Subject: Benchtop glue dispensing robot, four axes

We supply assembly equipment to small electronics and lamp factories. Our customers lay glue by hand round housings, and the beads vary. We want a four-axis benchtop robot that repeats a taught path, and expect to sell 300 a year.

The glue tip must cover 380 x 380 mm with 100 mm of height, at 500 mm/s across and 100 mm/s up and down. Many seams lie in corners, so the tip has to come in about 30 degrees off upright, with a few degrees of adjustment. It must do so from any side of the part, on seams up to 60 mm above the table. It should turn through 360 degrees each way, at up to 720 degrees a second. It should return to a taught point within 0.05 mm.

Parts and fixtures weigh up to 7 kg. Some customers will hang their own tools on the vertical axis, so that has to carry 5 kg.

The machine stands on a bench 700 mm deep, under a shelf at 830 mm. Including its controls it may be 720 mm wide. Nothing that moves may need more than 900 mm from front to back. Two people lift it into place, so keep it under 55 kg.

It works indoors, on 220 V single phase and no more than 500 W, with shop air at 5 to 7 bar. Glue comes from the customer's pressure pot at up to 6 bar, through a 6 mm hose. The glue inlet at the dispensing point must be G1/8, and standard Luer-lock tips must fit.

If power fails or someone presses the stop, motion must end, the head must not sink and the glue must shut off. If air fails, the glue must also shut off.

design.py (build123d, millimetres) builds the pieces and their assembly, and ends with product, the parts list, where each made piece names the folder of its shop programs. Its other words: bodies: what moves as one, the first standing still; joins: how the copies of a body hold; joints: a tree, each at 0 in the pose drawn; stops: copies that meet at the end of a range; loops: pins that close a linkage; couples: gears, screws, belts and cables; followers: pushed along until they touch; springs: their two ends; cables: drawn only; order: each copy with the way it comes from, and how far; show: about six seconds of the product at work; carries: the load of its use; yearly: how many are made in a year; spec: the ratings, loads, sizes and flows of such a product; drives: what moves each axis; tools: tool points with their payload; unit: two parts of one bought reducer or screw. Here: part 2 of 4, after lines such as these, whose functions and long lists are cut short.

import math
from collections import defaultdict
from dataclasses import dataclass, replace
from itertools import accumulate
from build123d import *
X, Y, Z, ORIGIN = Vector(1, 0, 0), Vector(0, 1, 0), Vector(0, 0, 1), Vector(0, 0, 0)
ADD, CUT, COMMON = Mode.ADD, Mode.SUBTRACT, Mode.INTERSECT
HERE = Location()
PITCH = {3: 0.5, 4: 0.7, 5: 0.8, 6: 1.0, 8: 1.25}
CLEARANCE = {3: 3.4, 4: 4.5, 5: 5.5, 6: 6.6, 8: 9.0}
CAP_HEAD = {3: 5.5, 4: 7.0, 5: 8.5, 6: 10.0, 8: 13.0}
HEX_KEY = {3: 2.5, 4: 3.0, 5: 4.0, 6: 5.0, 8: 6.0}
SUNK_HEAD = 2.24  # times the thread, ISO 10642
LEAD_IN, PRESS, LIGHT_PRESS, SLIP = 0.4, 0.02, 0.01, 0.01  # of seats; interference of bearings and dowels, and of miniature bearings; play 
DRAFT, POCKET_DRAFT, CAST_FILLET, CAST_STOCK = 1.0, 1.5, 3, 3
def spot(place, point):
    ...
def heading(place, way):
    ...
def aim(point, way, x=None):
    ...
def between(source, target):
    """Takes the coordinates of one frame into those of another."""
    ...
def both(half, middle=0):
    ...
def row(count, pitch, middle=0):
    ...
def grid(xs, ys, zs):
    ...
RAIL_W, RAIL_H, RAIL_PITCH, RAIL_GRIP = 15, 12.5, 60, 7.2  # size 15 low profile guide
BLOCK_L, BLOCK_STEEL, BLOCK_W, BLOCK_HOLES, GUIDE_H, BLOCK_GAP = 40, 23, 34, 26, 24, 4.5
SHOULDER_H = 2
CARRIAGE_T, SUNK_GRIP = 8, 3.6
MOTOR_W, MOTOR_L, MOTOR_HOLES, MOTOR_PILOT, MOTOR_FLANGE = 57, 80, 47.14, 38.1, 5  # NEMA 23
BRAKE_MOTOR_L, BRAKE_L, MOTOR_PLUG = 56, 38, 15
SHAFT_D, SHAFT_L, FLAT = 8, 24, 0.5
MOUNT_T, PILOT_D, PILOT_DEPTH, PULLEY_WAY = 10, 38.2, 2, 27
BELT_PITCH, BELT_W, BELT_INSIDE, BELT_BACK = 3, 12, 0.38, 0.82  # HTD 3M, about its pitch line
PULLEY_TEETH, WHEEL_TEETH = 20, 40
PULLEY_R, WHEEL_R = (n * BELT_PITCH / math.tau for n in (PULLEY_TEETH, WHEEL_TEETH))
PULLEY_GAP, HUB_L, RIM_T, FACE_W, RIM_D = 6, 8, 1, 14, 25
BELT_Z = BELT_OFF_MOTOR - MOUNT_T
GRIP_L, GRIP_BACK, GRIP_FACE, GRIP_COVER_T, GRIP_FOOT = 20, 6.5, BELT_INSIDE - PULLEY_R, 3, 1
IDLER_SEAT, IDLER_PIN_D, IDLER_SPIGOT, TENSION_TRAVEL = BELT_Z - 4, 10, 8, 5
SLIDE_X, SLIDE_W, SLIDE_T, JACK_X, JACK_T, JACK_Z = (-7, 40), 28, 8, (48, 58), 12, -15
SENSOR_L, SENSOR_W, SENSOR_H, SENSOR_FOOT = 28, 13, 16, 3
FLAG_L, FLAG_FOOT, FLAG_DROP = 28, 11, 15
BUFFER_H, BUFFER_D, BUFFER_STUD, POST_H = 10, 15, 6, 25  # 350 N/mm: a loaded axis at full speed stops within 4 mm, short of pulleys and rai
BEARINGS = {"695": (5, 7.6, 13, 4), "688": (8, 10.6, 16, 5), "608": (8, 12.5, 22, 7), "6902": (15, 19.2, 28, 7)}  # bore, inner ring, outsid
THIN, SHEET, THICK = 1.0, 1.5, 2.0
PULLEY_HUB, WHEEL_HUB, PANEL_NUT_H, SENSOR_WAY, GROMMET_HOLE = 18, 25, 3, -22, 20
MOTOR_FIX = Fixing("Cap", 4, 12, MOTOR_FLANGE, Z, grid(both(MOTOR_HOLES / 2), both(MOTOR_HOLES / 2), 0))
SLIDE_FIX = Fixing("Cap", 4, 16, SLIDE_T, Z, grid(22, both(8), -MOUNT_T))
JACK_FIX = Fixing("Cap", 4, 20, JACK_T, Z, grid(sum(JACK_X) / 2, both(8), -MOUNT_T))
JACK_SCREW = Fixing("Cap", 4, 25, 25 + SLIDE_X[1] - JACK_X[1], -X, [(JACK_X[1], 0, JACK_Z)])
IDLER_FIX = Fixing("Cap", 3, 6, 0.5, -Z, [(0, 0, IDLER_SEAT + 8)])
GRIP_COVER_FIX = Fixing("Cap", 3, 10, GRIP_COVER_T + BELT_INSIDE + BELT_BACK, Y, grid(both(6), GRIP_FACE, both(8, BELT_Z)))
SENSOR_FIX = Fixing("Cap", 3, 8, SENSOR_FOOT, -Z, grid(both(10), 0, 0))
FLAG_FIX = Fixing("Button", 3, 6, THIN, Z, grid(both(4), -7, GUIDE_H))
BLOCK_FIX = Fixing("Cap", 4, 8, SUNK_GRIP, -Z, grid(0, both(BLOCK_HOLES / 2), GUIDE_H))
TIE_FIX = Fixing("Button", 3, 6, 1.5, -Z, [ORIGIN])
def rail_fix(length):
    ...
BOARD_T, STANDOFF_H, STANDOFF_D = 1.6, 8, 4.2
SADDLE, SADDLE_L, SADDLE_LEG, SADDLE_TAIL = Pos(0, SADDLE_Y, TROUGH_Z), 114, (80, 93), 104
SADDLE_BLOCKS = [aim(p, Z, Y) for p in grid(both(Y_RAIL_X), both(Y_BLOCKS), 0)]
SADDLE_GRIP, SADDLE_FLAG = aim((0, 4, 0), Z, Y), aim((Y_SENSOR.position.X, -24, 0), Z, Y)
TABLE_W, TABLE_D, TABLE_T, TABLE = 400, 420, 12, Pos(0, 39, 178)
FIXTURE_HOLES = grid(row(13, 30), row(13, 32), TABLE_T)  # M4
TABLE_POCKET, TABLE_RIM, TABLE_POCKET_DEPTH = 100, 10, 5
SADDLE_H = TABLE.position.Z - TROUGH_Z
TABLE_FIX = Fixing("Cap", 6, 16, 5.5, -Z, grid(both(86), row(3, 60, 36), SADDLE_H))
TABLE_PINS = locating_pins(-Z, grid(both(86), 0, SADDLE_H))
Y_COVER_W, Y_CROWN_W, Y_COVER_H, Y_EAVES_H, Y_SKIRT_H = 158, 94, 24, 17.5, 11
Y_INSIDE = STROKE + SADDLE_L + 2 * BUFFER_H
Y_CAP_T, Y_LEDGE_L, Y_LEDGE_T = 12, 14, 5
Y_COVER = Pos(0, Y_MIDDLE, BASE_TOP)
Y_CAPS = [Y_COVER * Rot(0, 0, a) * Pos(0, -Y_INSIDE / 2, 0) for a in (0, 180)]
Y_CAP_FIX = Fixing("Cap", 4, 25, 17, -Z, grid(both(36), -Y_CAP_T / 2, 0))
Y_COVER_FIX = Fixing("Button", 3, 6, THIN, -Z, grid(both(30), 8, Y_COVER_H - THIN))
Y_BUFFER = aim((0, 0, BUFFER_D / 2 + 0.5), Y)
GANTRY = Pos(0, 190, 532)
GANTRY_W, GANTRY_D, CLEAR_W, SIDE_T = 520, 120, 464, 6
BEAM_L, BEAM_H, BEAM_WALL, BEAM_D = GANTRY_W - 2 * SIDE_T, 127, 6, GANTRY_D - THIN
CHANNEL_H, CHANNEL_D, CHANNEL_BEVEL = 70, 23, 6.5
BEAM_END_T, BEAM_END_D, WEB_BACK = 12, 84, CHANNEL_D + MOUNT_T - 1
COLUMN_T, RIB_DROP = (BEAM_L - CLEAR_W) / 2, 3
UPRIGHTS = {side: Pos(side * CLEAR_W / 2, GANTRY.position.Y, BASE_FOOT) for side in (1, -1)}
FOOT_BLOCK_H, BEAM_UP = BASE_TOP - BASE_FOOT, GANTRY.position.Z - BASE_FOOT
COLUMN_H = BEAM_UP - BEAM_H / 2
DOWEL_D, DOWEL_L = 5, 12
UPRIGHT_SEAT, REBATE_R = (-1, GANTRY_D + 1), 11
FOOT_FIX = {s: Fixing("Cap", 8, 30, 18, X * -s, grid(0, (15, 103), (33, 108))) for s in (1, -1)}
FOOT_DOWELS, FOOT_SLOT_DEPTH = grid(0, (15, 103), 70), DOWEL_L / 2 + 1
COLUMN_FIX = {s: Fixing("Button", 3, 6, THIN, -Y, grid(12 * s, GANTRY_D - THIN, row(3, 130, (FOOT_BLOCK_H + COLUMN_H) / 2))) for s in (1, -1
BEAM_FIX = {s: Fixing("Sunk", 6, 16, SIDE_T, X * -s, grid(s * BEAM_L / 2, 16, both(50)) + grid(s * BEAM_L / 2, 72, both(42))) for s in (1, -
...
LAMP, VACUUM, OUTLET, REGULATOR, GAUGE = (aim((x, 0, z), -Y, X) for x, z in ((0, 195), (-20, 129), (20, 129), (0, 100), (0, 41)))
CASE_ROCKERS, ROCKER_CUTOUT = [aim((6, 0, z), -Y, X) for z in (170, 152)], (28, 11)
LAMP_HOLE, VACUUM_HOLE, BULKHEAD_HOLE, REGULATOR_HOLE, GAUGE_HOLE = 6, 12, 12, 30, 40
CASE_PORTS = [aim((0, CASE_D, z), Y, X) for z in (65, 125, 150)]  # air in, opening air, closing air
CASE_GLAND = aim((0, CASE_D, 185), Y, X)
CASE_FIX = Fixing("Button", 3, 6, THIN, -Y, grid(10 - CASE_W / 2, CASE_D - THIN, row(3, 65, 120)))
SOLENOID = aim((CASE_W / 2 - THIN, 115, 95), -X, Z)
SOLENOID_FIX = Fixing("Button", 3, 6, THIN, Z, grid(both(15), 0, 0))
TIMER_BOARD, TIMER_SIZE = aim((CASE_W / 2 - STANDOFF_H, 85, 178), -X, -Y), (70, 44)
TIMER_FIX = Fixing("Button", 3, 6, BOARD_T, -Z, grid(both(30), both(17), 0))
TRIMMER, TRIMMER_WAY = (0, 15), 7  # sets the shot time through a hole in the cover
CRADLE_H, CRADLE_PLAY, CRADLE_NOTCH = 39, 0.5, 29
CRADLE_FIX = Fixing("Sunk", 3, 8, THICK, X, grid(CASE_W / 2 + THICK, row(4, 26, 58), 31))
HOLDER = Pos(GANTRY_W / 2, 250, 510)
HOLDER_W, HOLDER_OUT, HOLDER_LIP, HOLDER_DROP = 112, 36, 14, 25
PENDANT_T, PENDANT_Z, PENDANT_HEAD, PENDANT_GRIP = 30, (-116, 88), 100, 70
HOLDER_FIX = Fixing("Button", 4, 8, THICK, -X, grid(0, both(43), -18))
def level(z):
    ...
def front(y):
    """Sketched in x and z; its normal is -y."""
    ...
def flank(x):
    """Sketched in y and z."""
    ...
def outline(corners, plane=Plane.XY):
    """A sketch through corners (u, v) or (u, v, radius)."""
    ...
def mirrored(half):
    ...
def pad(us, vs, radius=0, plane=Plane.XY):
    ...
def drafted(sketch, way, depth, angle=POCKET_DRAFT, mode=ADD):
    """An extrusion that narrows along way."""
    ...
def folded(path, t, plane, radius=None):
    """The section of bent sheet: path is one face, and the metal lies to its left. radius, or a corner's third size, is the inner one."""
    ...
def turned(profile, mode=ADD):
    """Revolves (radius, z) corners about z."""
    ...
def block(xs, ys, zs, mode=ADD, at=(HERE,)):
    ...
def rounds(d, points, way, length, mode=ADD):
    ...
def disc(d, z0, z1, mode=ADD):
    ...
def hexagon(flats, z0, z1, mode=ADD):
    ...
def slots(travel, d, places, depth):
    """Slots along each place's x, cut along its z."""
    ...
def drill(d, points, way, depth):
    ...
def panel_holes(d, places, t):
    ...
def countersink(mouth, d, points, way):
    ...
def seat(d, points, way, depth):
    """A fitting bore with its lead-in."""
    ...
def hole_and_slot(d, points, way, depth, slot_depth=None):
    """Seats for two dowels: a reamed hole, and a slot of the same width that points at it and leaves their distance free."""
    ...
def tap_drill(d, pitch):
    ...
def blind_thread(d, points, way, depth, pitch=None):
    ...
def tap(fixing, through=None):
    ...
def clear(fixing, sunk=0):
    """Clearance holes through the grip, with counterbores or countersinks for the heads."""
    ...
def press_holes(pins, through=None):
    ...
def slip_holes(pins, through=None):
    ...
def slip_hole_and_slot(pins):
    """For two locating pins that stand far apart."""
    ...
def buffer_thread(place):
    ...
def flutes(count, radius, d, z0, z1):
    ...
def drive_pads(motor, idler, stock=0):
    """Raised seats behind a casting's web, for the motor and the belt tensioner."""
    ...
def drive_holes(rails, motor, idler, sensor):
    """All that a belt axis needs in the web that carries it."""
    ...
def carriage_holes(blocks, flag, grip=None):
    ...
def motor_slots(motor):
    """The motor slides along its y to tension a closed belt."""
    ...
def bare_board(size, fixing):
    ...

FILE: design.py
def make_belt_cover():
    outside = GRIP_FACE - GRIP_COVER_FIX.grip
    with BuildPart() as part:
        extrude(pad(both(GRIP_L / 2), (GRIP_FOOT, GUIDE_H - GRIP_FOOT), 1, front(outside)), GRIP_COVER_T, dir=Y)
        clear(GRIP_COVER_FIX)
    return part.part


IDLER_Z = both(FACE_W / 2 + RIM_T, BELT_Z)
IDLER_PIN = [(IDLER_SPIGOT / 2 - 0.3, -MOUNT_T - 7), (IDLER_SPIGOT / 2 + 0.02, -MOUNT_T - 6), (IDLER_SPIGOT / 2 + 0.02, -MOUNT_T), (IDLER_PIN_D / 2, -MOUNT_T),
             (IDLER_PIN_D / 2, IDLER_SEAT - 1.3), (3.7, IDLER_SEAT), (2.5, IDLER_SEAT), (2.5, IDLER_SEAT + 7.7), (2.2, IDLER_SEAT + 8)]


def solid_of(profile):
    return [(0, profile[0][1]), *profile, (0, profile[-1][1])]


def make_idler_pin():
    with BuildPart() as part:
        turned(solid_of(IDLER_PIN))
        tap(IDLER_FIX)
    return part.part


def make_idler_slide():
    with BuildPart() as part:
        extrude(pad(SLIDE_X, both(SLIDE_W / 2), 3, level(-MOUNT_T)), -SLIDE_T)
        seat(IDLER_SPIGOT, [(0, 0, -MOUNT_T)], -Z, SLIDE_T)
        slots(TENSION_TRAVEL, CLEARANCE[4], [Pos(p) for p in SLIDE_FIX.heads], SLIDE_T)
    return part.part


def make_jack_block():
    with BuildPart() as part:
        extrude(pad(JACK_X, both(SLIDE_W / 2), 1, level(-MOUNT_T)), -JACK_T)
        clear(JACK_FIX)
        tap(JACK_SCREW, through=JACK_X[1] - JACK_X[0])
    return part.part


def make_flag():
    with BuildPart() as part:
        extrude(folded([(THIN / 2, GUIDE_H - FLAG_DROP), (THIN / 2, GUIDE_H), (-FLAG_FOOT, GUIDE_H)], THIN, flank(0)), FLAG_L / 2, both=True)
        clear(FLAG_FIX)
    return part.part


def make_saddle():
    section = mirrored([(SADDLE_LEG[1], GUIDE_H), (SADDLE_LEG[1], SADDLE_H), (SADDLE_LEG[0], SADDLE_H), (SADDLE_LEG[0], GUIDE_H + CARRIAGE_T)])
    with BuildPart() as part:
        extrude(outline(section, front(-SADDLE_L / 2)), SADDLE_L / 2 + SADDLE_TAIL, dir=Y)
        extrude(pad(both(SADDLE_LEG[0]), (SADDLE_L / 2, 2 * SADDLE_TAIL), 8.5), SADDLE_H, mode=CUT)  # the legs pass beside the rear cap
        carriage_holes(SADDLE_BLOCKS, SADDLE_FLAG, SADDLE_GRIP)
        tap(TABLE_FIX)
        press_holes(TABLE_PINS)
    return part.part


def make_table():
    screws = TABLE_FIX.moved(between(SADDLE, TABLE))
    with BuildPart() as part:
        extrude(pad(both(TABLE_W / 2), both(TABLE_D / 2), 3), TABLE_T)
        for s in (1, -1):
            extrude(pad((s * TABLE_POCKET, s * (TABLE_W / 2 - TABLE_RIM)), both(TABLE_D / 2 - TABLE_RIM), 11), TABLE_POCKET_DEPTH, mode=CUT)
        clear(screws, sunk=TABLE_T)
        slip_hole_and_slot(TABLE_PINS.moved(between(SADDLE, TABLE)))
        drill(4, [p for p in FIXTURE_HOLES if all(math.hypot(p[0] - s.X, p[1] - s.Y) > 10 for s in screws.points)], -Z, TABLE_T)
    return part.part


def make_y_cap():
    gable = mirrored([(Y_COVER_W / 2, 0), (Y_COVER_W / 2, Y_EAVES_H, 2), (Y_CROWN_W / 2, Y_COVER_H, 2)])
    with BuildPart() as part:
        extrude(outline(gable, front(0)), Y_CAP_T, dir=-Y)
        block(both(Y_CROWN_W / 2 - 5), (0, Y_LEDGE_L), (Y_COVER_H - THIN - Y_LEDGE_T, Y_COVER_H - THIN))
        tap(Y_COVER_FIX, through=Y_LEDGE_T)
        clear(Y_CAP_FIX, sunk=Y_COVER_H)
        buffer_thread(Y_BUFFER)
    return part.part


def make_y_cover():
    path = mirrored([(Y_COVER_W / 2, Y_SKIRT_H), (Y_COVER_W / 2, Y_EAVES_H), (Y_CROWN_W / 2, Y_COVER_H)])
    with BuildPart() as part:
        extrude(folded(path, THIN, front(0)), Y_INSIDE / 2 - 0.3, both=True)
        for cap in Y_CAPS:
            clear(Y_COVER_FIX.moved(between(cap, Y_COVER)))
    return part.part


# ================================================================ gantry
def upright_plate(stock=0):
    """The side plate's outline in y and z, with the ear that holds the beam cover."""
    top, ear = BEAM_UP + BEAM_H / 2 + stock, EAR_H / 2 + stock
    return [(-stock, -stock), (GANTRY_D + stock, -stock), (GANTRY_D + stock, top, 3), (-stock, top, 3),
            (EAR_Y - stock, BEAM_UP + ear, 8), (EAR_Y - stock, BEAM_UP - ear, 8), (-stock, COLUMN_H + 8, 12)]


def upright_channel(side):
    """The cable way between the upright's two ribs."""
    plan = mirrored([(30, 10, 8), (30, FOOT_BLOCK_H - 5, 8), (GANTRY_D / 2 - 10, FOOT_BLOCK_H + 25, 8), (GANTRY_D / 2 - 10, COLUMN_H + 30, 8)])
    with BuildPart() as channel:
        drafted(outline([(GANTRY_D / 2 + c[0], *c[1:]) for c in plan], flank(-CAST_STOCK * side)), X * side, COLUMN_T + CAST_STOCK - 2)
        fillet(channel.faces().sort_by(Axis.X)[-1 if side > 0 else 0].edges(), CAST_FILLET)
    return channel.part


def upright(side):
    here, out, channel = between(GANTRY, UPRIGHTS[side]), X * side, upright_channel(side)
    with BuildPart() as part:
        extrude(outline(upright_plate(), flank(side * COLUMN_T)), SIDE_T, dir=out)
        block((0, side * COLUMN_T), (0, GANTRY_D), (0, FOOT_BLOCK_H))
        block((side * RIB_DROP, side * COLUMN_T), (0, GANTRY_D), (FOOT_BLOCK_H, COLUMN_H))
        for ys in ((-30, THIN), (GANTRY_D - THIN, GANTRY_D + 30)):  # rebates for the cover
            extrude(pad(ys, (FOOT_BLOCK_H - REBATE_R, COLUMN_H + 30), REBATE_R, flank(0)), COLUMN_T, dir=out, mode=CUT)
        add(channel, mode=CUT)
        clear(FOOT_FIX[side], sunk=12)
        hole_and_slot(DOWEL_D, FOOT_DOWELS, out, COLUMN_T + SIDE_T, FOOT_SLOT_DEPTH)
        hole_and_slot(DOWEL_D, [spot(here, p) for p in BEAM_DOWELS[side]], out, SIDE_T)
        clear(BEAM_FIX[side].moved(here))
        tap(COLUMN_FIX[side], through=11)
        drill(4, [(here * X_BUFFERS[side]).position], out, SIDE_T)
        if side > 0:
            slots(COVER_WAY[0] - COVER_WAY[1], COVER_WAY[1], [aim((COLUMN_T, sum(X_COVER_Y) / 2, BEAM_UP), X, Z)], SIDE_T)
            tap(END_PLATE_FIX.moved(here), through=SIDE_T)
            tap(HOLDER_FIX.moved(between(HOLDER, UPRIGHTS[side])), through=SIDE_T)
        else:
            clear(X_COVER_FIX[side].moved(here))
            tap(CRADLE_FIX.moved(between(CASE, UPRIGHTS[side])), through=SIDE_T + CAST_STOCK)
    return part.part


def make_right_upright():
    return upright(1)


def make_left_upright():
    return upright(-1)


def make_column_cover():
    path = [(COLUMN_T - 0.5, GANTRY_D), (0, GANTRY_D), (0, 0), (COLUMN_T - 0.5, 0)]
    with BuildPart() as part:
        extrude(folded(path, THIN, level(FOOT_BLOCK_H + 0.5)), COLUMN_H - FOOT_BLOCK_H - 1)
        clear(COLUMN_FIX[1])
    return part.part


def beam_hollow():
    """The hollow in the beam's back."""
    half, end = BEAM_H / 2 - BEAM_WALL, BEAM_L / 2 - BEAM_END_T + 3
    with BuildPart() as hollow:
        drafted(pad(both(end), both(half), 8, front(BEAM_D + CAST_STOCK)), -Y, BEAM_D + CAST_STOCK - WEB_BACK)
        fillet(hollow.faces().sort_by(Axis.Y)[0].edges(), CAST_FILLET)
    return hollow.part


def make_beam():
    half, hollow = CHANNEL_H / 2, beam_hollow()
    shoulder = X_RAIL_Z - RAIL_W / 2
    channel = [(0, -half - CHANNEL_BEVEL), (CHANNEL_BEVEL, -half), (CHANNEL_D - SHOULDER_H, -half), (CHANNEL_D - SHOULDER_H, shoulder), (CHANNEL_D, shoulder),
               (CHANNEL_D, half), (CHANNEL_BEVEL, half), (0, half + CHANNEL_BEVEL)]
    motor, chain = MOTOR_FIX.moved(X_MOTOR_FACE), between(CHAIN, GANTRY)
    with BuildPart() as part:
        block(both(BEAM_L / 2), (0, BEAM_D), both(BEAM_H / 2))
        add(hollow, mode=CUT)
        drive_pads(X_MOTOR, X_IDLER)
        extrude(outline(channel, flank(0)), BEAM_L, both=True, mode=CUT)
        extrude(pad(*SENSOR_RELIEF, front(0)), CHANNEL_D, dir=Y, mode=CUT)
        extrude(pad(*HARNESS_NOTCH, front(BEAM_END_D)), BEAM_D, dir=Y, mode=CUT)
        drive_holes([X_RAIL], X_MOTOR, X_IDLER, X_SENSOR)
        tap(replace(motor, points=[p for p in motor.points if p.Z < half]), through=MOUNT_T)
        tap(replace(motor, points=[p for p in motor.points if p.Z > half]))
        for side, fixing in BEAM_FIX.items():
            tap(replace(fixing, points=fixing.points[:2]))
            tap(replace(fixing, points=fixing.points[2:]), through=BEAM_END_T)
            seat(DOWEL_D - PRESS, BEAM_DOWELS[side], X * -side, BEAM_END_T)
        tap(BEAM_BACK_FIX)
        drill(CLEARANCE[4], HOLDER_FIX.moved(between(HOLDER, GANTRY)).points, -X, SIDE_T + 2)  # room for the screws' tips
        drill(6.6, [X_SENSOR_WAY], Y, MOUNT_T)
        tap(CHAIN_FIX.moved(chain), through=BEAM_WALL + 3)
        extrude(pad(*CHAIN_WAY, 7, Plane(chain)), -CHAIN_H / 2 - BEAM_WALL - 3, mode=CUT)
    return part.part


def make_beam_back():
    with BuildPart() as part:
        extrude(pad(both(BEAM_L / 2 - 0.5), both(BEAM_H / 2), 1, front(BEAM_D)), THIN, dir=Y)
        clear(BEAM_BACK_FIX)
        drill(GROMMET_HOLE, [GROMMET.position], -Y, THIN)
        slots(50, 4, [aim((x, BEAM_D, X_BELT_Z), Y, Z) for x in row(6, 10, X_MOTOR.position.X)], THIN)
    return part.part


def beam_cover_section():
    """In y and z: a shallow trough with two ribs for the end screws."""
    (face, edge), half, rib = X_COVER_Y, X_COVER_H / 2, X_COVER_RIB
    inner = face + PROFILE_T
    side = [(half - 5, face), (half, edge - 1), (half, edge), (half - 2, edge), (half - 6, inner), (rib + 3, inner), (rib + 3, edge), (rib - 3, edge), (rib - 3, inner)]
    return [(y, z) for z, y in mirrored(side)]


def make_beam_cover():
    with BuildPart() as part:
        extrude(outline(beam_cover_section(), flank(-BEAM_L / 2)), BEAM_L + SIDE_T)
        for fixing in X_COVER_FIX.values():
            tap(fixing)
    return part.part


def make_cover_end_plate():
    with BuildPart() as part:
        extrude(pad((EAR_Y, 1), both(EAR_H / 2 - 1), 4, flank(GANTRY_W / 2)), THICK)
        clear(X_COVER_FIX[1])
        clear(END_PLATE_FIX)
    return part.part


def make_x_carriage():
    back = X_SEAT - GUIDE_H
    section = mirrored([(X_ARM[1], back), (X_ARM[1], 0), (X_ARM[0], 0), (X_ARM[0], back - CARRIAGE_T)])
    with BuildPart() as part:
        extrude(outline([(y, z) for z, y in section], flank(0)), X_CARRIAGE_L / 2, both=True)
        carriage_holes(X_BLOCKS, X_FLAG, X_GRIP)
        tap(Z_BODY_FIX, through=back)
        seat(Z_DOWEL_D - PRESS, Z_DOWELS, Y, back)
    return part.part


# ================================================================ Z unit
Z_BACK = [(Z_W / 2 - Z_BEVEL[0], 0), (Z_W / 2, -Z_BEVEL[1]), (Z_W / 2, -Z_SIDE)]
Z_BODY_SIDE = [*Z_BACK, (Z_W / 2 - Z_WALL, -Z_SIDE), (Z_W / 2 - Z_WALL, -Z_FLOOR - 4), (Z_W / 2 - Z_BEVEL[0], -Z_FLOOR)]
Z_COVER_INSIDE = [(Z_COVER_W / 2, Z_EAVES_Y + PROFILE_T), (Z_CROWN_W / 2, Z_COVER_Y + Z_CROWN_T)]
Z_COVER_SECTION = mirrored([*Z_COVER_INSIDE[::-1], (Z_COVER_W / 2, Z_EAVES_Y), (Z_CROWN_W / 2, Z_COVER_Y)])


def z_body_section(stock=0):
    """A channel with a shoulder for the rail; stock is what the mill takes off bed and shoulder."""
    edge, far = Z_BED
    bed = [(far - stock, -Z_FLOOR), (far - stock, -Z_FLOOR - stock)] if stock else []
    shoulder = [(edge + stock, -Z_FLOOR - stock), (edge + stock, -Z_FLOOR - SHOULDER_H), (edge - Z_SHOULDER_W, -Z_FLOOR - SHOULDER_H), (edge - Z_SHOULDER_W, -Z_FLOOR)]
    return [*Z_BODY_SIDE, *bed, *shoulder, *((-x, y) for x, y in reversed(Z_BODY_SIDE))]

def make_z_body():
    with BuildPart() as part:
        extrude(outline(z_body_section(), level(Z_BODY[0])), Z_BODY[1] - Z_BODY[0])
        extrude(pad(both(Z_BELT_WAY / 2, SCREW_X), (Z_MOTOR_Z + MOUNT_T + 2, Z_ENDS[1]), 3.5, front(0)), Z_FLOOR, dir=-Y, mode=CUT)  # the belt's way
        clear(Z_BODY_FIX, sunk=Z_FLOOR - Z_BODY_FIX.grip)
        clear(Z_MOUNT_FIX, sunk=Z_FLOOR - SUNK_GRIP)
        clear(THRUST_FIX.moved(THRUST))
        drill(6.6, [Z_SENSOR_WAY], -Y, Z_FLOOR)
        hole_and_slot(Z_DOWEL_D, Z_DOWELS, -Y, Z_FLOOR)
        for fixing in (rail_fix(Z_RAIL_L).moved(Z_RAIL), SENSOR_FIX.moved(Z_SENSOR), SUPPORT_FIX.moved(SUPPORT)):
            tap(fixing, through=Z_FLOOR)
        for pins in (THRUST_PINS.moved(THRUST), SUPPORT_PINS.moved(SUPPORT)):
            press_holes(pins, through=Z_FLOOR)
        for tie in BODY_TIES.values():
            tap(TIE_FIX.moved(tie), through=Z_WALL)
        for cap, fixing in zip(Z_CAPS, Z_CAP_FIX):
            tap(fixing.moved(cap))
    return part.part


def z_cap_plate(fixing):
    (eaves_x, eaves_y), (crown_x, crown_y) = Z_COVER_INSIDE
    extrude(outline(mirrored([*Z_BACK, (eaves_x, eaves_y + 0.3), (crown_x - 1, crown_y)])), Z_CAP_T)
    drill(CLEARANCE[4], fixing.points, Z, Z_CAP_T)
    slots(6, 8.4, [aim(p + Y * 3, Z, Y) for p in fixing.heads], Z_CAP_T)
    tap(Z_COVER_FIX)


def make_z_cap():
    with BuildPart() as part:
        z_cap_plate(Z_CAP_FIX[0])
        buffer_thread(Z_BUFFER)
    return part.part


def make_z_bottom_cap():
    with BuildPart() as part:
        z_cap_plate(Z_CAP_FIX[1])
        rounds(2 * SWING_R, [(0, between(ROTARY, HEAD).position.Y, 0)], Z, Z_CAP_T, COMMON)
    return part.part


def make_z_cover():
    with BuildPart() as part:
        extrude(outline(Z_COVER_SECTION, level(Z_ENDS[0])), Z_ENDS[1] - Z_ENDS[0])
        for cap in Z_CAPS:
            clear(Z_COVER_FIX.moved(cap))
    return part.part


def make_z_carriage():
    section = mirrored([(Z_PLATE_W / 2, Z_DECK[1]), (Z_PLATE_W / 2, Z_PLATE_Y[1]), (WING_X, Z_PLATE_Y[1]), (WING_X, Z_DECK[0])])
    housing = both(NUT_HOUSING_W / 2, SCREW_X)
    with BuildPart() as part:
        extrude(outline(section, level(Z_CARRIAGE[0])), Z_CARRIAGE_L)
        block(housing, (Z_DECK[1], -Z_FLOOR - 1), (Z_CARRIAGE[0], Z_CARRIAGE[0] + NUT_L + 1))
        notch = SCREW_SHOULDER - THRUST_FLOOR - Z_RANGE[1] - 8  # passes the thrust block
        extrude(pad(housing, (notch, Z_ENDS[1]), 8.5, front(Z_DECK[1])), CARRIAGE_T, dir=-Y, mode=CUT)
        extrude(pad((-WING_X, SCREW_X), (Z_BODY[1] - BUFFER_H - Z_RANGE[1], Z_ENDS[1]), 8.5, front(Z_DECK[1])), CARRIAGE_T, dir=-Y, mode=CUT)  # meets the buffer
        seat(NUT_BORE, [BALL_NUT.position], Z, NUT_L + 1)
        tap(NUT_FIX.moved(BALL_NUT))
        carriage_holes(Z_BLOCKS, Z_FLAG)
        tap(Z_PLATE_FIX)
        press_holes(Z_PLATE_PINS)
    return part.part


def make_thrust_block():
    with BuildPart() as part:
        extrude(pad(both(THRUST_W / 2), (-15, SCREW_UP), 1, level(-THRUST_FLOOR)), THRUST_FLOOR + THRUST_H)
        disc(18, -THRUST_FLOOR, 0, CUT)
        seat(BEARINGS["608"][2] - PRESS, [(0, 0, THRUST_H)], -Z, THRUST_H)
        tap(THRUST_FIX)
        slip_holes(THRUST_PINS)
        tap(RETAINER_FIX)
    return part.part


def make_retainer():
    with BuildPart() as part:
        extrude(pad(both(THRUST_W / 2), both(14), 2, level(THRUST_H)), THICK)
        disc(18, THRUST_H, THRUST_H + THICK, CUT)
        clear(RETAINER_FIX)
    return part.part


def make_screw_support():
    with BuildPart() as part:
        extrude(pad((SUPPORT_BUFFER[0] - 6, 20), both(SCREW_UP), 1), -SUPPORT_T)
        disc(13, -SUPPORT_T, 0, CUT)
        seat(BEARINGS["688"][2], [ORIGIN], -Z, BEARINGS["688"][3] + SUPPORT_FLOAT)
        clear(SUPPORT_FIX, sunk=2 * SCREW_UP)
        slip_holes(SUPPORT_PINS)
        drill(4, [SUPPORT_BUFFER], -Z, SUPPORT_T)
    return part.part


def make_z_motor_plate():
    with BuildPart() as part:
        extrude(pad(both(Z_W / 2 - THIN), (0, HOOD_D - 3), 2, level(Z_MOTOR_Z)), MOUNT_T)
        motor_slots(Z_MOTOR)
        extrude(pad((-37, -14), (18, 64), 7, level(Z_MOTOR_Z)), MOUNT_T, mode=CUT)  # ways for leads and tubes
        extrude(pad((-37, 4), (74, 114), 7, level(Z_MOTOR_Z)), MOUNT_T, mode=CUT)
        slots(8, 7, [aim((-Z_W / 2, TUBE_GUIDE.position.Y, Z_MOTOR_Z), Z, Y)], MOUNT_T)  # passes the tube guide's screws
        clear(HANGER_FIX.moved(between(CHAIN_ENDS[1], HEAD)))
        for fixing in (Z_MOUNT_FIX, *HOOD_FIX.values()):
            tap(fixing)
    return part.part


def make_chain_hanger():
    with BuildPart() as part:
        extrude(pad(both(7, HANGER_FIX.points[0][0]), both(20), 2, level(-CHAIN_H / 2)), -HANGER_H)
        clear(HANGER_FIX)
    return part.part


def make_hood():
    half, top = Z_W / 2, Z_ENDS[1]
    left = THIN + 0.3 - half
    with BuildPart() as part:
        extrude(folded([(half, 0.5), (half, HOOD_D), (left, HOOD_D)], THIN, level(HOOD_FOOT)), top - 3 * THIN - HOOD_FOOT)
        extrude(folded([(HOOD_D, HOOD_FOOT), (HOOD_D, top), (0.5, top)], THIN, flank(left)), half - 3 * THIN - left)
        block(both(left), (0.5, HOOD_D - 4 * THIN), (top - THIN, top))
        block((half - THIN, half), (0.5, HOOD_D - 4 * THIN), (HOOD_FOOT, top))
        clear(HOOD_FIX[1])
        drill(GROMMET_HOLE, [HOOD_WAYS[1].position], -X, THIN)
    return part.part


def make_hood_side():
    face, chain = flank(-Z_W / 2), between(CHAIN_ENDS[1], HEAD).position
    with BuildPart() as part:
        extrude(pad((0.5, HOOD_D), (HOOD_FOOT, Z_ENDS[1]), 2, face), THIN)
        extrude(pad(both(CHAIN_W / 2 + 2, chain.Y), (0, chain.Z + CHAIN_H / 2 + 4), 3, face), THIN, mode=CUT)
        clear(HOOD_FIX[-1])
        clear(TUBE_GUIDE_FIX.moved(TUBE_GUIDE))
        drill(GROMMET_HOLE, [HOOD_WAYS[-1].position], X, THIN)
    return part.part


def make_tube_guide():
    out, wide, high = TUBE_GUIDE_SIZE
    with BuildPart() as part:
        extrude(pad((-out, 0), both(wide / 2), 1.5), high)
        drill(TUBE_D + 0.5, TUBE_WAYS, Z, high)
        tap(TUBE_GUIDE_FIX)
    return part.part


def make_z_plate():
    rotary = between(ROTARY, HEAD)
    with BuildPart() as part:
        extrude(pad(both(Z_PLATE_W / 2), Z_PLATE_Z, 6, front(Z_PLATE_Y[1])), Z_PLATE_Y[1] - Z_PLATE_Y[0], dir=-Y)
        clear(Z_PLATE_FIX, sunk=CARRIAGE_T)
        tap(R_PLATE_FIX.moved(rotary), through=CARRIAGE_T)
        slip_holes(Z_PLATE_PINS)
        press_holes(R_PLATE_PINS.moved(rotary), through=CARRIAGE_T)
        for s, tie in PLATE_TIES.items():
            tap(TIE_FIX.moved(tie), through=CARRIAGE_T)
            extrude(pad([s * x for x in LEAD_POCKET[0]], *LEAD_POCKET[1:], front(Z_PLATE_Y[1])), LEAD_POCKET_DEPTH, dir=-Y, mode=CUT)
        seat(LEAD_WAY_D, [spot(rotary, p) + Y * (2 * CARRIAGE_T - LEAD_POCKET_DEPTH) for p in R_LEAD_WAYS], -Y, CARRIAGE_T)
    return part.part


# ================================================================ R unit
def make_r_plate():
    with BuildPart() as part:
        extrude(outline(mirrored([(R_W / 2, 0), (R_W / 2, R_PLATE_H, 8)]), front(R_PLATE_Y[1])), R_PLATE_Y[1] - R_PLATE_Y[0], dir=-Y)
        for fixing in (R_PLATE_FIX, HOUSING_FIX, R_MOUNT_FIX, UNION_FIX.moved(UNION)):
            clear(fixing, sunk=CARRIAGE_T)
        drill(LEAD_WAY_D, R_LEAD_WAYS, Y, CARRIAGE_T)
        slip_holes(HOUSING_PINS, through=CARRIAGE_T)
        slip_hole_and_slot(R_PLATE_PINS)
    return part.part


def make_r_housing():
    with BuildPart() as part:
        extrude(outline(mirrored([(R_W / 2, HOUSING_FRONT, 2), (R_W / 2, R_PLATE_Y[0])])), HOUSING_H)
        block(both(LIP_W / 2), (HOUSING_FRONT, HOUSING_FRONT + LIP_T), (HOUSING_H, LIP_TOP))
        seat(SLEEVE_D, [(0, 0, HOUSING_H)], -Z, HOUSING_H)
        tap(SLEEVE_FIX)
        tap(HOUSING_FIX)
        press_holes(HOUSING_PINS)
        tap(SENSOR_FIX.moved(R_SENSOR), through=LIP_T)
    return part.part


def make_r_motor_plate():
    half = R_COVER_W / 2 - THIN
    with BuildPart() as part:
        extrude(outline(mirrored([(half, R_COVER_FRONT + THIN + 0.5, R_COVER_R), (half, R_PLATE_Y[0])]), level(R_MOTOR_Z)), -MOUNT_T)
        motor_slots(R_MOTOR)
        drill(LEAD_WAY_D, [*R_LEAD_RISERS, (0, 0, R_MOTOR_Z)], -Z, MOUNT_T)
        drill(LOCKNUT_RECESS[0], [(0, 0, R_MOTOR_Z - MOUNT_T)], Z, LOCKNUT_RECESS[1])
        for fixing in (R_MOUNT_FIX, *R_COVER_FIX.values(), *R_SIDE_FIX.values()):
            tap(fixing)
    return part.part


def make_r_cover():
    half, foot = R_COVER_W / 2, R_COVER_FOOT
    neck = half - R_COVER_R - 2
    with BuildPart() as part:
        extrude(folded(mirrored([(-half, R_COVER_SEAM), (-half, R_COVER_FRONT)]), THIN, level(foot), R_COVER_R - THIN), R_MOTOR_Z - foot)
        block(both(neck + 1.2), both(2, R_COVER_FRONT), (foot, foot + 3), CUT)  # bend relief
        extrude(folded([(R_COVER_FRONT, foot + 10), (R_COVER_FRONT, foot), (HOUSING_FRONT - 0.5, foot)], THIN, flank(0)), neck, both=True)
        block(both(half - THIN - 0.5), (R_COVER_FRONT + R_COVER_R, HOUSING_FRONT - 0.5), (foot, foot + THIN))
        slots(7.5, 4.5, [aim((0, R_COVER_FRONT, R_MOTOR_Z - down), Y, X) for down in (1, 10)], THIN)
        for fixing in R_COVER_FIX.values():
            clear(fixing)
    return part.part


def make_r_side_cover():
    with BuildPart() as part:
        extrude(pad((R_COVER_SEAM + 0.4, R_PLATE_Y[0] - 0.4), (R_COVER_FOOT, R_MOTOR_Z), 0.5, flank(R_COVER_W / 2)), -THIN)
        clear(R_SIDE_FIX[1])
    return part.part


def make_sleeve():
    outside, width = BEARINGS["6902"][2:]
    with BuildPart() as part:
        disc(SLEEVE_D - 0.02, *SLEEVE_Z)
        chamfer(part.faces().sort_by(Axis.Z)[0].edges(), 0.8)
        disc(SLEEVE_FLANGE, HOUSING_H, SLEEVE_Z[1])
        disc(SLEEVE_BORE, *SLEEVE_Z, CUT)
        seat(outside - PRESS, [(0, 0, SLEEVE_Z[0])], Z, width)
        seat(outside - PRESS, [(0, 0, SLEEVE_Z[1])], -Z, width)
        clear(SLEEVE_FIX)
    return part.part


SPINDLE = [(SPINDLE_D / 2 - 0.5, SPINDLE_Z[0]), (SPINDLE_D / 2 - 0.01, SPINDLE_Z[0] + 0.5), (SPINDLE_D / 2 - 0.01, SLEEVE_Z[0] - 1), (SPACER_D / 2, SLEEVE_Z[0]),
           (JOURNAL_D / 2, SLEEVE_Z[0]), (JOURNAL_D / 2, SLEEVE_Z[1] + 1), (JOURNAL_D / 2 - 0.01, SLEEVE_Z[1] + 2),
           (JOURNAL_D / 2 - 0.01, SPINDLE_Z[1] - 0.7), (JOURNAL_D / 2 - 0.7, SPINDLE_Z[1])]
SPACER_Z = (SLEEVE_Z[0] + BEARINGS["6902"][3], SLEEVE_Z[1] - BEARINGS["6902"][3] - PRELOAD)


def two_flats(d, z0, z1):
    """Toward +x and -y, for a pulley's set screws."""
    block((d / 2 - FLAT, d), both(d / 2), (z0, z1), CUT, [HERE, Rot(0, 0, -90)])


def make_spindle():
    with BuildPart() as part:
        turned(solid_of(SPINDLE))
        two_flats(JOURNAL_D, *SPINDLE_FLATS)
        seat(SPINDLE_BORE, [(0, 0, SPINDLE_Z[1])], -Z, SPINDLE_Z[1] - SPINDLE_Z[0])
        seat(PLUG_D, [(0, 0, SPINDLE_Z[0])], Z, PLUG_L)
        slots(TUBE_EXIT[0] - TUBE_EXIT[1], TUBE_EXIT[1], [aim((0, 0, TUBE_EXIT_Z), X, Z)], SPINDLE_D)
        drill(POINTER_FIX.d + 0.1, [(0, 0, spot(between(CLAMP, ROTARY), POINTER_FIX.points[0]).Z)], -Y, SPINDLE_D)
    return part.part


def make_spacer():
    with BuildPart() as part:
        disc(SPACER_D, *SPACER_Z)
        disc(JOURNAL_D + 0.4, *SPACER_Z, CUT)
    return part.part


def make_vane():
    """A half disc: light or dark tells on which side the valve is, so R homes to the front the short way and never gains a turn."""
    keyed = JOURNAL_D / 2 - FLAT + 0.1
    with BuildPart() as part:
        with BuildSketch(level(VANE_Z)):
            Circle(VANE_R)
            Rectangle(VANE_R, 2 * VANE_R, align=(Align.MAX, Align.CENTER), mode=CUT)
            Circle(WHEEL_HUB / 2)
            Circle(JOURNAL_D / 2 + 0.1, mode=CUT)
        extrude(amount=THIN)
        block((keyed, keyed + 2), both(3), (VANE_Z, VANE_Z + THIN), ADD, [HERE, Rot(0, 0, -90)])
    return part.part


def make_cross_clamp():
    half = CLAMP_W / 2
    with BuildPart() as part:
        extrude(pad(both(half), CLAMP_Y, 1, level(-half)), CLAMP_W)
        seat(SPINDLE_D, [(0, 0, half)], -Z, CLAMP_W)
        seat(ROD_D, [(half, ROD_Y, 0)], -X, CLAMP_W)
        block(both(SLIT / 2), (CLAMP_Y[0], 0), both(half), CUT)
        block(both(half), (ROD_Y, CLAMP_Y[1]), both(SLIT / 2), CUT)
        extrude(pad(*CLAMP_RELIEF, level(-half)), half + CLAMP_RELIEF_Z, mode=CUT)
        tap(POINTER_FIX, through=half)
        for fixing in PINCH_FIX:
            clear(fixing, sunk=6)
            tap(fixing, through=half)
    return part.part


def make_cross_rod():
    with BuildPart() as part:
        rounds(ROD_D - 0.02, [(ROD_X[0], 0, 0)], X, ROD_X[1] - ROD_X[0])
        chamfer(part.edges().filter_by(GeomType.CIRCLE), 0.8)
        for s in (1, -1):
            block((ROD_X[0], ROD_X[0] + TONGUE_L), (s * TONGUE_T / 2, s * ROD_D), both(ROD_D), CUT)
        drill(TILT_HOLE, [(PIVOT_X, -ROD_D, 0)], Y, 2 * ROD_D)
        with BuildSketch(front(0)):
            with BuildLine(mode=Mode.PRIVATE):
                swing = CenterArc((PIVOT_X, 0), LOCK_R, -TILT_RANGE, 2 * TILT_RANGE)
            SlotArc(swing, TILT_HOLE)
        extrude(amount=ROD_D, both=True, mode=CUT)
    return part.part


PLUG_R = (PLUG_D - PLUG_PLAY) / 2
POINTER = [(POINTER_D / 2, -POINTER_L), (POINTER_D / 2, 0), (PLUG_R, 0), (PLUG_R, PLUG_L - 0.3), (PLUG_R - 0.3, PLUG_L)]


def make_pointer():
    """Its flat lies on the spindle's axis. It is let down to set the tip against, and pushed up as drawn, or taken out, for the work."""
    with BuildPart() as part:
        turned(solid_of(POINTER))
        block((-POINTER_D, 0), both(POINTER_D), (-POINTER_L, -POINTER_FULL), CUT)
    return part.part


def make_tilt_plate():
    deep = ROD_Y - TONGUE_T / 2 - VALVE_W / 2
    with BuildPart() as part:
        extrude(pad(TILT_PLATE_X, TILT_PLATE_Z, 1, front(VALVE_W / 2)), deep, dir=Y)
        tap(VALVE_FIX)
        press_holes(VALVE_PINS)
        tap(TILT_FIX.moved(between(PIVOT, VALVE)), through=deep)
    return part.part


# ================================================================ valve
VALVE_FLAT = VALVE_W / 2 - VALVE_BEVEL
VALVE_SECTION = mirrored([(VALVE_FLAT, -VALVE_W / 2), (VALVE_W / 2, -VALVE_FLAT), (VALVE_W / 2, VALVE_FLAT), (VALVE_FLAT, VALVE_W / 2)])


def valve_section(z):
    return outline(VALVE_SECTION, level(z))


def make_air_body():
    with BuildPart() as part:
        extrude(valve_section(FLUID_TOP), AIR_TOP - FLUID_TOP)
        extrude(pad(both(WINDOW_W / 2), WINDOW_Z, 3.2, front(0)), VALVE_W, both=True, mode=CUT)  # round corners
        disc(MOUTH_D + 2 * GLAND_W, AIR_TOP - FACE_GLAND, AIR_TOP, CUT)
        disc(MOUTH_D, PISTON_STEM, AIR_TOP, CUT)  # the piston's seal passes the upper port without touching it
        seat(BORE_D, [(0, 0, PISTON_STEM)], -Z, PISTON_STEM - BORE_FLOOR)
        disc(BUSH_D, BORE_FLOOR - BUSH_L, BORE_FLOOR, CUT)
        disc(NEEDLE_D + 2 * GLAND_DEPTH, BORE_FLOOR - BUSH_L - GLAND_W, BORE_FLOOR, CUT)
        disc(NEEDLE_D + 0.4, WINDOW_Z[1], BORE_FLOOR, CUT)
        seat(FLUID_SPIGOT[0], [(0, 0, FLUID_TOP)], Z, WINDOW_Z[0] - FLUID_TOP)
        for port in AIR_PORTS:
            drill(5, [port], Y, 6)
            drill(tap_drill(5, PITCH[5]), [port], Y, 13)
        clear(VALVE_FIX)
        slip_holes(VALVE_PINS)
        tap(VALVE_CAP_FIX)
        tap(FLUID_FIX)
    return part.part


def make_valve_cap():
    with BuildPart() as part:
        extrude(valve_section(AIR_TOP), CAP_TOP - AIR_TOP)
        disc(MOUTH_D - 0.1, SPIGOT_Z, AIR_TOP)
        disc(SPRING_D + 0.2, SPIGOT_Z, SPIGOT_Z + THIN, CUT)  # the spring holds a washer under the seal of the micrometer's spindle
        disc(NEEDLE_D + 2 * GLAND_DEPTH, SPIGOT_Z, SPIGOT_Z + THIN + GLAND_W, CUT)
        disc(NEEDLE_D + 0.4, SPIGOT_Z, CAP_TOP, CUT)
        blind_thread(6, [(0, 0, CAP_TOP)], -Z, MICROMETER_STEM + 0.8, 0.5)
        clear(VALVE_CAP_FIX, sunk=4)
    return part.part


def make_fluid_body():
    with BuildPart() as part:
        extrude(valve_section(0), FLUID_TOP)
        disc(FLUID_SPIGOT[0] - 0.03, FLUID_TOP, FLUID_TOP + FLUID_SPIGOT[1])
        disc(8, PACKING_Z[1], FLUID_TOP + FLUID_SPIGOT[1], CUT)  # M8 x 1
        disc(PACKING_D, PACKING_Z[0], FLUID_TOP, CUT)
        disc(NEEDLE_D + 2 * GLAND_DEPTH, PACKING_Z[0] - GLAND_W, FLUID_TOP, CUT)
        disc(NEEDLE_D + 0.4, 0, FLUID_TOP, CUT)
        disc(CHAMBER_D, 0, GLUE_PORT[2] + 3, CUT)
        disc(SEAT_SPIGOT[0], 0, SEAT_SPIGOT[1] + FACE_GLAND, CUT)
        blind_thread(PIPE_D, [GLUE_PORT], Y, 7, PIPE_PITCH)
        countersink(PORT_MOUTH, PIPE_D, [GLUE_PORT], Y)
        drill(4.2, [GLUE_PORT], Y, VALVE_W / 2 - 0.5)
        clear(FLUID_FIX, sunk=FLUID_TOP)
        tap(SEAT_FIX)
    return part.part


PISTON = [(BORE_D / 2 - 0.55, PISTON_Z[0]), (BORE_D / 2 - 0.05, PISTON_Z[0] + 1), (BORE_D / 2 - 0.05, PISTON_Z[1]),
          (STEM_D / 2, PISTON_Z[1]), (STEM_D / 2, PISTON_STEM - 0.5), (STEM_D / 2 - 0.5, PISTON_STEM)]
PISTON_GLAND = both(GLAND_W / 2, sum(PISTON_Z) / 2)
NEEDLE = [(SEAT_CONE / 2 - 0.8, -0.8), (NEEDLE_D / 2, (NEEDLE_D - SEAT_CONE) / 2), (NEEDLE_D / 2, NEEDLE_TOP - 0.4), (NEEDLE_D / 2 - 0.4, NEEDLE_TOP)]
BUSH = [(BUSH_D / 2 - 0.3, BORE_FLOOR - BUSH_L), (BUSH_D / 2 + 0.02, BORE_FLOOR - BUSH_L + 0.8), (BUSH_D / 2 + 0.02, BORE_FLOOR)]
PACKING_NUT = [(PACKING_D / 2 - 0.1, PACKING_Z[1]), (PACKING_D / 2 - 0.1, PACKING_Z[1] + 2), (4, PACKING_Z[1] + 2.6), (4, GLAND_HEAD[0]),
               (GLAND_HEAD_D / 2, GLAND_HEAD[0]), (GLAND_HEAD_D / 2, GLAND_HEAD[1])]
SEAT = [(LUER_D / 2, LUER_Z), ((LUER_D + LUER_TAPER * (TIP_THREAD[0] - LUER_Z)) / 2, TIP_THREAD[0]), (SEAT_BODY / 2 - 0.5, TIP_THREAD[0]),
        (SEAT_BODY / 2, TIP_THREAD[0] + 0.5), (SEAT_BODY / 2, -SEAT_FLANGE[1]), (SEAT_FLANGE[0] / 2, -SEAT_FLANGE[1]), (SEAT_FLANGE[0] / 2, 0),
        (SEAT_SPIGOT[0] / 2 - 0.03, 0), (SEAT_SPIGOT[0] / 2 - 0.03, SEAT_SPIGOT[1] - 0.3), (SEAT_SPIGOT[0] / 2 - 0.33, SEAT_SPIGOT[1])]
SEAT_PLATE = [(SEAT_PLATE_D / 2 - 2, -SEAT_PLATE_T), (SEAT_PLATE_D / 2, 2 - SEAT_PLATE_T), (SEAT_PLATE_D / 2, -1), (SEAT_PLATE_D / 2 - 1 + SEAT_NIP, -SEAT_NIP)]
TIP_NUT = [(4.2, TIP_NUT_Z[0]), (TIP_NUT_D / 2, TIP_NUT_Z[0] + 4), (TIP_NUT_D / 2, TIP_NUT_Z[1])]


def make_piston():
    with BuildPart() as part:
        turned(solid_of(PISTON))
        revolve(pad((BORE_D / 2 - GLAND_DEPTH, BORE_D), PISTON_GLAND, 0, Plane.XZ), Axis.Z, mode=CUT)
        blind_thread(NEEDLE_D, [(0, 0, PISTON_Z[0])], Z, NEEDLE_TOP - PISTON_Z[0] + 1)
    return part.part


def make_needle():
    with BuildPart() as part:
        turned(solid_of(NEEDLE))
    return part.part


def make_guide_bush():
    with BuildPart() as part:
        turned(solid_of(BUSH))
        disc(NEEDLE_D + 0.1, BORE_FLOOR - BUSH_L, BORE_FLOOR, CUT)
    return part.part


def ring(outside, bore, z0, z1):
    with BuildPart() as part:
        disc(outside, z0, z1)
        disc(bore, z0, z1, CUT)
    return part.part


def make_valve_spring():
    return ring(SPRING_D, SPRING_D - 2 * SPRING_WIRE, 0, SPIGOT_Z - PISTON_Z[1])


def make_packing():
    """Backs the needle's O-ring; the packing nut squeezes it onto the needle."""
    return ring(PACKING_D, NEEDLE_D, *PACKING_Z)


def make_packing_nut():
    with BuildPart() as part:
        turned(solid_of(PACKING_NUT))
        disc(NEEDLE_D + 0.4, PACKING_Z[1], GLAND_HEAD[1], CUT)
        for out in (heading(Rot(0, 0, a), Y) for a in range(0, 360, 360 // TOMMY_HOLES)):  # a pin turns it through the window
            drill(TOMMY_HOLE, [out * GLAND_HEAD_D / 2 + Z * sum(GLAND_HEAD) / 2], -out, TOMMY_HOLE)
    return part.part


def make_seat():
    with BuildPart() as part:
        turned(solid_of(SEAT))
        disc(4.5, 0, SEAT_SPIGOT[1], CUT)
        disc(ORIFICE, LUER_Z, 0, CUT)
        countersink(SEAT_CONE, ORIFICE, [ORIGIN], -Z)
        disc(2, LUER_Z, -6, CUT)
    return part.part


def make_seat_plate():
    with BuildPart() as part:
        turned(solid_of(SEAT_PLATE))
        disc(SEAT_FLANGE[0] + 0.4, -SEAT_FLANGE[1], 0, CUT)
        disc(SEAT_BODY + 0.5, -SEAT_PLATE_T, 0, CUT)
        clear(SEAT_FIX, sunk=4)
    return part.part


def make_tip_nut():
    with BuildPart() as part:
        turned(solid_of(TIP_NUT))
        disc(SEAT_BODY, TIP_THREAD[0] - 1.5, TIP_NUT_Z[1], CUT)
        disc(tap_drill(SEAT_BODY, TIP_PITCH), TIP_RIM[0], TIP_NUT_Z[1], CUT)
        disc(TIP_NUT_HOLE, *TIP_NUT_Z, CUT)
    return part.part

# ================================================================ dispense controller and pendant
def make_controller_chassis():
    half, inset = CASE_W / 2, THIN + 0.2
    with BuildPart() as part:
        extrude(folded([(-half, 0), (half, 0), (half, CASE_D), (-half, CASE_D)], THIN, level(0)), CASE_H)
        face = [(inset - half, inset, CASE_R - inset), (half, inset), (half, CASE_H - inset), (inset - half, CASE_H - inset, CASE_R - inset)]
        extrude(outline(face, front(0)), CASE_D, dir=Y, mode=COMMON)
        for d, places in ((LAMP_HOLE, [LAMP]), (VACUUM_HOLE, [VACUUM]), (BULKHEAD_HOLE, [OUTLET]), (REGULATOR_HOLE, [REGULATOR]), (GAUGE_HOLE, [GAUGE]),
                          (BULKHEAD_HOLE, [*CASE_PORTS, CASE_GLAND])):
            panel_holes(d, places, THIN)
        block(both(ROCKER_CUTOUT[0] / 2), both(ROCKER_CUTOUT[1] / 2), (-THIN, 0), CUT, CASE_ROCKERS)
        clear(CASE_FIX)
        clear(SOLENOID_FIX.moved(SOLENOID))
        drill(STANDOFF_D, TIMER_FIX.moved(TIMER_BOARD).points, X, STANDOFF_H)
    return part.part


def make_controller_cover():
    half, rear, flange = CASE_W / 2, CASE_D - THIN, (12, CASE_H - 12)
    with BuildPart() as part:
        extrude(folded([(half, CASE_H), (-half, CASE_H), (-half, 0), (half, 0)], THIN, front(0), CASE_R - THIN), CASE_D, dir=Y)
        block(both(2, -half), (rear - 3, CASE_D), (flange[0] - 1.2, flange[1] + 1.2), CUT)  # bend relief
        extrude(folded([(17 - half, rear), (-half, rear), (-half, rear - 10)], THIN, level(flange[0])), flange[1] - flange[0])
        block((half - 2.5, half), (0, CASE_D), (0, THIN), CUT)  # clears the cradle's bend
        drill(STANDOFF_D, CASE_FIX.points, -Y, THIN)
        drill(TRIMMER_WAY, [spot(TIMER_BOARD, TRIMMER)], -X, CASE_W)
    return part.part


def make_timer_board():
    return bare_board(TIMER_SIZE, TIMER_FIX)


def make_cradle():
    wall, lip = CASE_W / 2 + THICK, -CASE_W / 2 - CRADLE_PLAY - THICK
    ahead, behind = -CRADLE_PLAY - THICK, CASE_D + CRADLE_PLAY + THICK
    with BuildPart() as part:
        extrude(folded([(lip, 22), (lip, -THICK), (0, -THICK)], THICK, front(3), CASE_R), CASE_D - 6, dir=Y)
        extrude(folded([(0, -THICK), (wall, -THICK), (wall, CRADLE_H)], THICK, front(3)), CASE_D - 6, dir=Y)
        extrude(folded([(0, ahead), (wall, ahead), (wall, behind), (wall - 30, behind)], THICK, level(4)), CRADLE_H - 4)
        apron = [(lip, -THICK, CASE_R + THICK), (wall - 6, -THICK), (wall - 6, CRADLE_H), (lip, CRADLE_H, 2)]
        extrude(outline(apron, front(ahead)), THICK, dir=Y)
        with BuildSketch(front(ahead)) as notch:
            with Locations((0, CRADLE_H - 3)):
                Circle(CRADLE_NOTCH)
            with Locations((0, CRADLE_H)):
                Rectangle(CASE_W - 4, CRADLE_H, align=(Align.CENTER, Align.MIN))
            fillet(notch.vertices().filter_by(lambda v: abs(v.Y - CRADLE_H) < 0.01 and abs(v.X) < CRADLE_NOTCH), 2)
        extrude(amount=-THICK, mode=CUT)
        clear(CRADLE_FIX)
    return part.part


def make_pendant_holder():
    half = HOLDER_W / 2
    with BuildPart() as part:
        path = [(THICK, -HOLDER_DROP), (THICK, -THICK), (HOLDER_OUT, -THICK), (HOLDER_OUT, HOLDER_LIP)]
        extrude(folded(path, THICK, front(0), SHEET), half - 5, both=True)
        extrude(folded([(HOLDER_DROP, half), (0, half), (0, -half), (HOLDER_DROP, -half)], THICK, level(-HOLDER_DROP), SHEET), HOLDER_DROP - 5)
        gusset = [(7, -HOLDER_DROP), (HOLDER_DROP + 1, -HOLDER_DROP), (HOLDER_DROP + 1, -6)]
        extrude(outline(gusset, front(0)), half, both=True, mode=CUT)
        block((0, HOLDER_OUT), both(PENDANT_GRIP / 2 + 1), (-5, HOLDER_LIP), CUT)
        clear(HOLDER_FIX)
    return part.part


# ================================================================ bought parts
def make_screw(kind, d, length):
    tip = min(0.12 * d, 0.6)
    head = {"Cap": [(d / 2, 0), (CAP_HEAD[d] / 2, 0), (CAP_HEAD[d] / 2, 0.9 * d), (0.45 * CAP_HEAD[d], d)],
            "Button": [(d / 2, 0), (0.95 * d, 0), (0.95 * d, 0.08 * d), (0.86 * d, 0.22 * d), (0.39 * d, 0.55 * d)],
            "Sunk": [(d / 2, (1 - SUNK_HEAD) * d / 2), (SUNK_HEAD * d / 2, 0)], "Set": [(d / 2, 0)]}[kind]
    with BuildPart() as part:
        turned(solid_of([(d / 2 - tip, -length), (d / 2, tip - length), *head]))
        hexagon({"Cap": HEX_KEY[d], "Set": d / 2}.get(kind, 0.63 * d), head[-1][1] - 0.45 * d, head[-1][1], CUT)
    return part.part


def make_nut(d, flats, height):
    with BuildPart() as part:
        hexagon(flats, 0, height)
        bevel = min(0.06 * flats, height / 4)
        turned([(d / 2, 0), (flats / 2, 0), (0.6 * flats, bevel), (0.6 * flats, height - bevel), (flats / 2, height), (d / 2, height)], COMMON)
    return part.part


def make_clinch_nut():
    with BuildPart() as part:
        disc(6.3, 0, 1.5)
        disc(STANDOFF_D, -0.9, 0)
        disc(3, -0.9, 1.5, CUT)
    return part.part


def make_pin(d, length, bevel=0.5):
    with BuildPart() as part:
        disc(d, 0, length)
        if bevel:
            chamfer(part.edges().filter_by(GeomType.CIRCLE), bevel)
    return part.part


def make_o_ring(bore):
    with BuildPart() as part:
        Torus((bore + CORD) / 2, CORD / 2)
    return part.part


def make_bearing_ring(name, outer):
    bore, middle, outside, width = BEARINGS[name]
    with BuildPart() as part:
        disc(outside if outer else middle, 0, width)
        disc(middle if outer else bore, 0, width, CUT)
        chamfer(part.edges().filter_by(GeomType.CIRCLE).group_by(SortBy.RADIUS)[-1 if outer else 0], 0.3)
    return part.part


def make_locknut():
    with BuildPart() as part:
        turned([(JOURNAL_D / 2, 0), (10.5, 0), (12.5, 1.2), (12.5, LOCKNUT_H), (JOURNAL_D / 2, LOCKNUT_H)])
        block((10.5, 13), both(2), (0, LOCKNUT_H), CUT, [Rot(0, 0, a) for a in range(0, 360, 90)])
    return part.part


def rail_section(play=0):
    half = RAIL_W / 2 + play
    return outline(mirrored([(half, 0), (half, 4.5), (half - 2, 6.5), (half - 2, 8), (half, 10), (half, RAIL_H - 1), (half - 1, RAIL_H + play)]), flank(0))


def make_rail(length):
    with BuildPart() as part:
        extrude(rail_section(), length / 2, both=True)
        clear(rail_fix(length), sunk=RAIL_H)
    return part.part


def make_rail_block():
    with BuildPart() as part:
        block(both(BLOCK_STEEL / 2), both(BLOCK_W / 2), (BLOCK_GAP, GUIDE_H))
        block(both(BLOCK_L / 2), both(BLOCK_W / 2 - 0.5), (BLOCK_GAP, GUIDE_H - 1))  # end caps with wipers
        extrude(rail_section(0.05), BLOCK_L, both=True, mode=CUT)
        drill(4, BLOCK_FIX.points, -Z, 6)
    return part.part


def make_motor(length, brake=0):
    half, notch = MOTOR_W / 2, MOTOR_HOLES / 2 - 4.5
    with BuildPart() as part:
        extrude(pad(both(half), both(half), 4), -MOTOR_FLANGE)
        waist = [(notch, -half, 2), (notch, -notch, 4), (half, -notch, 2), (half, notch, 2), (notch, notch, 4), (notch, half, 2)]
        extrude(outline(mirrored(waist)), -length)
        disc(MOTOR_PILOT, 0, 1.6)
        if brake:
            disc(48, -length - brake, -length)
        block((half, half + 11.5), both(8), both(8, MOTOR_PLUG - length))  # keyed socket
        drill(5, MOTOR_FIX.points, -Z, MOTOR_FLANGE)
        disc(SHAFT_D + 0.1, -30, 2, CUT)
    return part.part


def make_motor_shaft():
    with BuildPart() as part:
        disc(SHAFT_D, -29.9, SHAFT_L)
        chamfer(part.faces().sort_by(Axis.Z)[-1].edges(), LEAD_IN)
        two_flats(SHAFT_D, 4, SHAFT_L)
    return part.part


def make_pulley(teeth, bore, hub, flanges=2):
    radius, top = teeth * BELT_PITCH / math.tau - BELT_INSIDE, HUB_L + FACE_W + flanges * RIM_T
    with BuildPart() as part:
        disc(2 * radius, HUB_L, top)
        flutes(teeth, radius - 0.3, 1.9, HUB_L, top)
        rounds(round(2 * radius + 6.5), grid(0, 0, (HUB_L, top - RIM_T)[:flanges]), Z, RIM_T)
        disc(hub, 0, HUB_L)
        disc(bore, 0, top, CUT)
        for way in (X, -Y):
            drill(4, [(0, 0, HUB_L / 2)], way, hub)
    return part.part


def make_idler():
    radius = PULLEY_R - BELT_INSIDE
    with BuildPart() as part:
        disc(2 * radius, *IDLER_Z)
        flutes(PULLEY_TEETH, radius - 0.3, 1.9, *IDLER_Z)
        rounds(RIM_D, grid(0, 0, (IDLER_Z[0], IDLER_Z[1] - RIM_T)), Z, RIM_T)
        disc(IDLER_PIN_D + 1, *IDLER_Z, CUT)
        seat(BEARINGS["695"][2] - LIGHT_PRESS, [(0, 0, IDLER_Z[1])], -Z, IDLER_Z[1] - IDLER_SEAT)
    return part.part


def make_belt(centres, far=PULLEY_R):
    """Round a 20-tooth pulley at the origin and a wheel toward -x; drawn from the teeth's roots outward"""
    slant = (far - PULLEY_R) / centres
    with BuildPart() as part:
        with BuildSketch():
            for off, mode in ((BELT_BACK, ADD), (-BELT_INSIDE, CUT)):
                a, b = ((x + slant * r, r * math.sqrt(1 - slant ** 2)) for x, r in ((0, PULLEY_R + off), (-centres, far + off)))
                with BuildLine():
                    Line(a, b)
                    ThreePointArc(b, (-centres - far - off, 0), (b[0], -b[1]))
                    Line((b[0], -b[1]), (a[0], -a[1]))
                    ThreePointArc((a[0], -a[1]), (PULLEY_R + off, 0), a)
                make_face(mode=mode)
        extrude(amount=BELT_W / 2, both=True)
    return part.part


def make_ball_screw():
    foot, pulley = SUPPORT.position.Z - SCREW_SHOULDER, Z_MOTOR_Z + PULLEY_GAP - SCREW_SHOULDER
    with BuildPart() as part:
        disc(SHAFT_D, foot - 8, pulley)
        chamfer(part.edges().filter_by(GeomType.CIRCLE), LEAD_IN)
        disc(SCREW_END_D, pulley, pulley + 22)
        chamfer(part.faces().sort_by(Axis.Z)[-1].edges(), LEAD_IN)
        disc(SHAFT_D + LIGHT_PRESS / 2, foot - BEARINGS["688"][3], foot)  # 8 k5
        disc(SCREW_COLLAR_D, foot, foot + 1)
        disc(SCREW_D, foot + 1, 0)
        two_flats(SCREW_END_D, pulley + 1, pulley + 22)
    return part.part


def make_ball_nut():
    across, flats, thick = NUT_FLANGE
    with BuildPart() as part:
        disc(across, -thick, 0)
        block(both(across), both(flats / 2), (-thick, 0), COMMON)
        disc(NUT_D - 0.04, 0, NUT_L)
        disc(SCREW_D + 0.1, -thick, NUT_L, CUT)
        clear(NUT_FIX)
    return part.part


def make_sensor():
    with BuildPart() as part:
        extrude(pad(both(SENSOR_L / 2), both(SENSOR_W / 2), 2), SENSOR_FOOT)
        block(both(3.2), both(SENSOR_W / 2), (0, SENSOR_H))
        block(both(4), both(2.5), (6, SENSOR_H), CUT)
        clear(SENSOR_FIX)
    return part.part
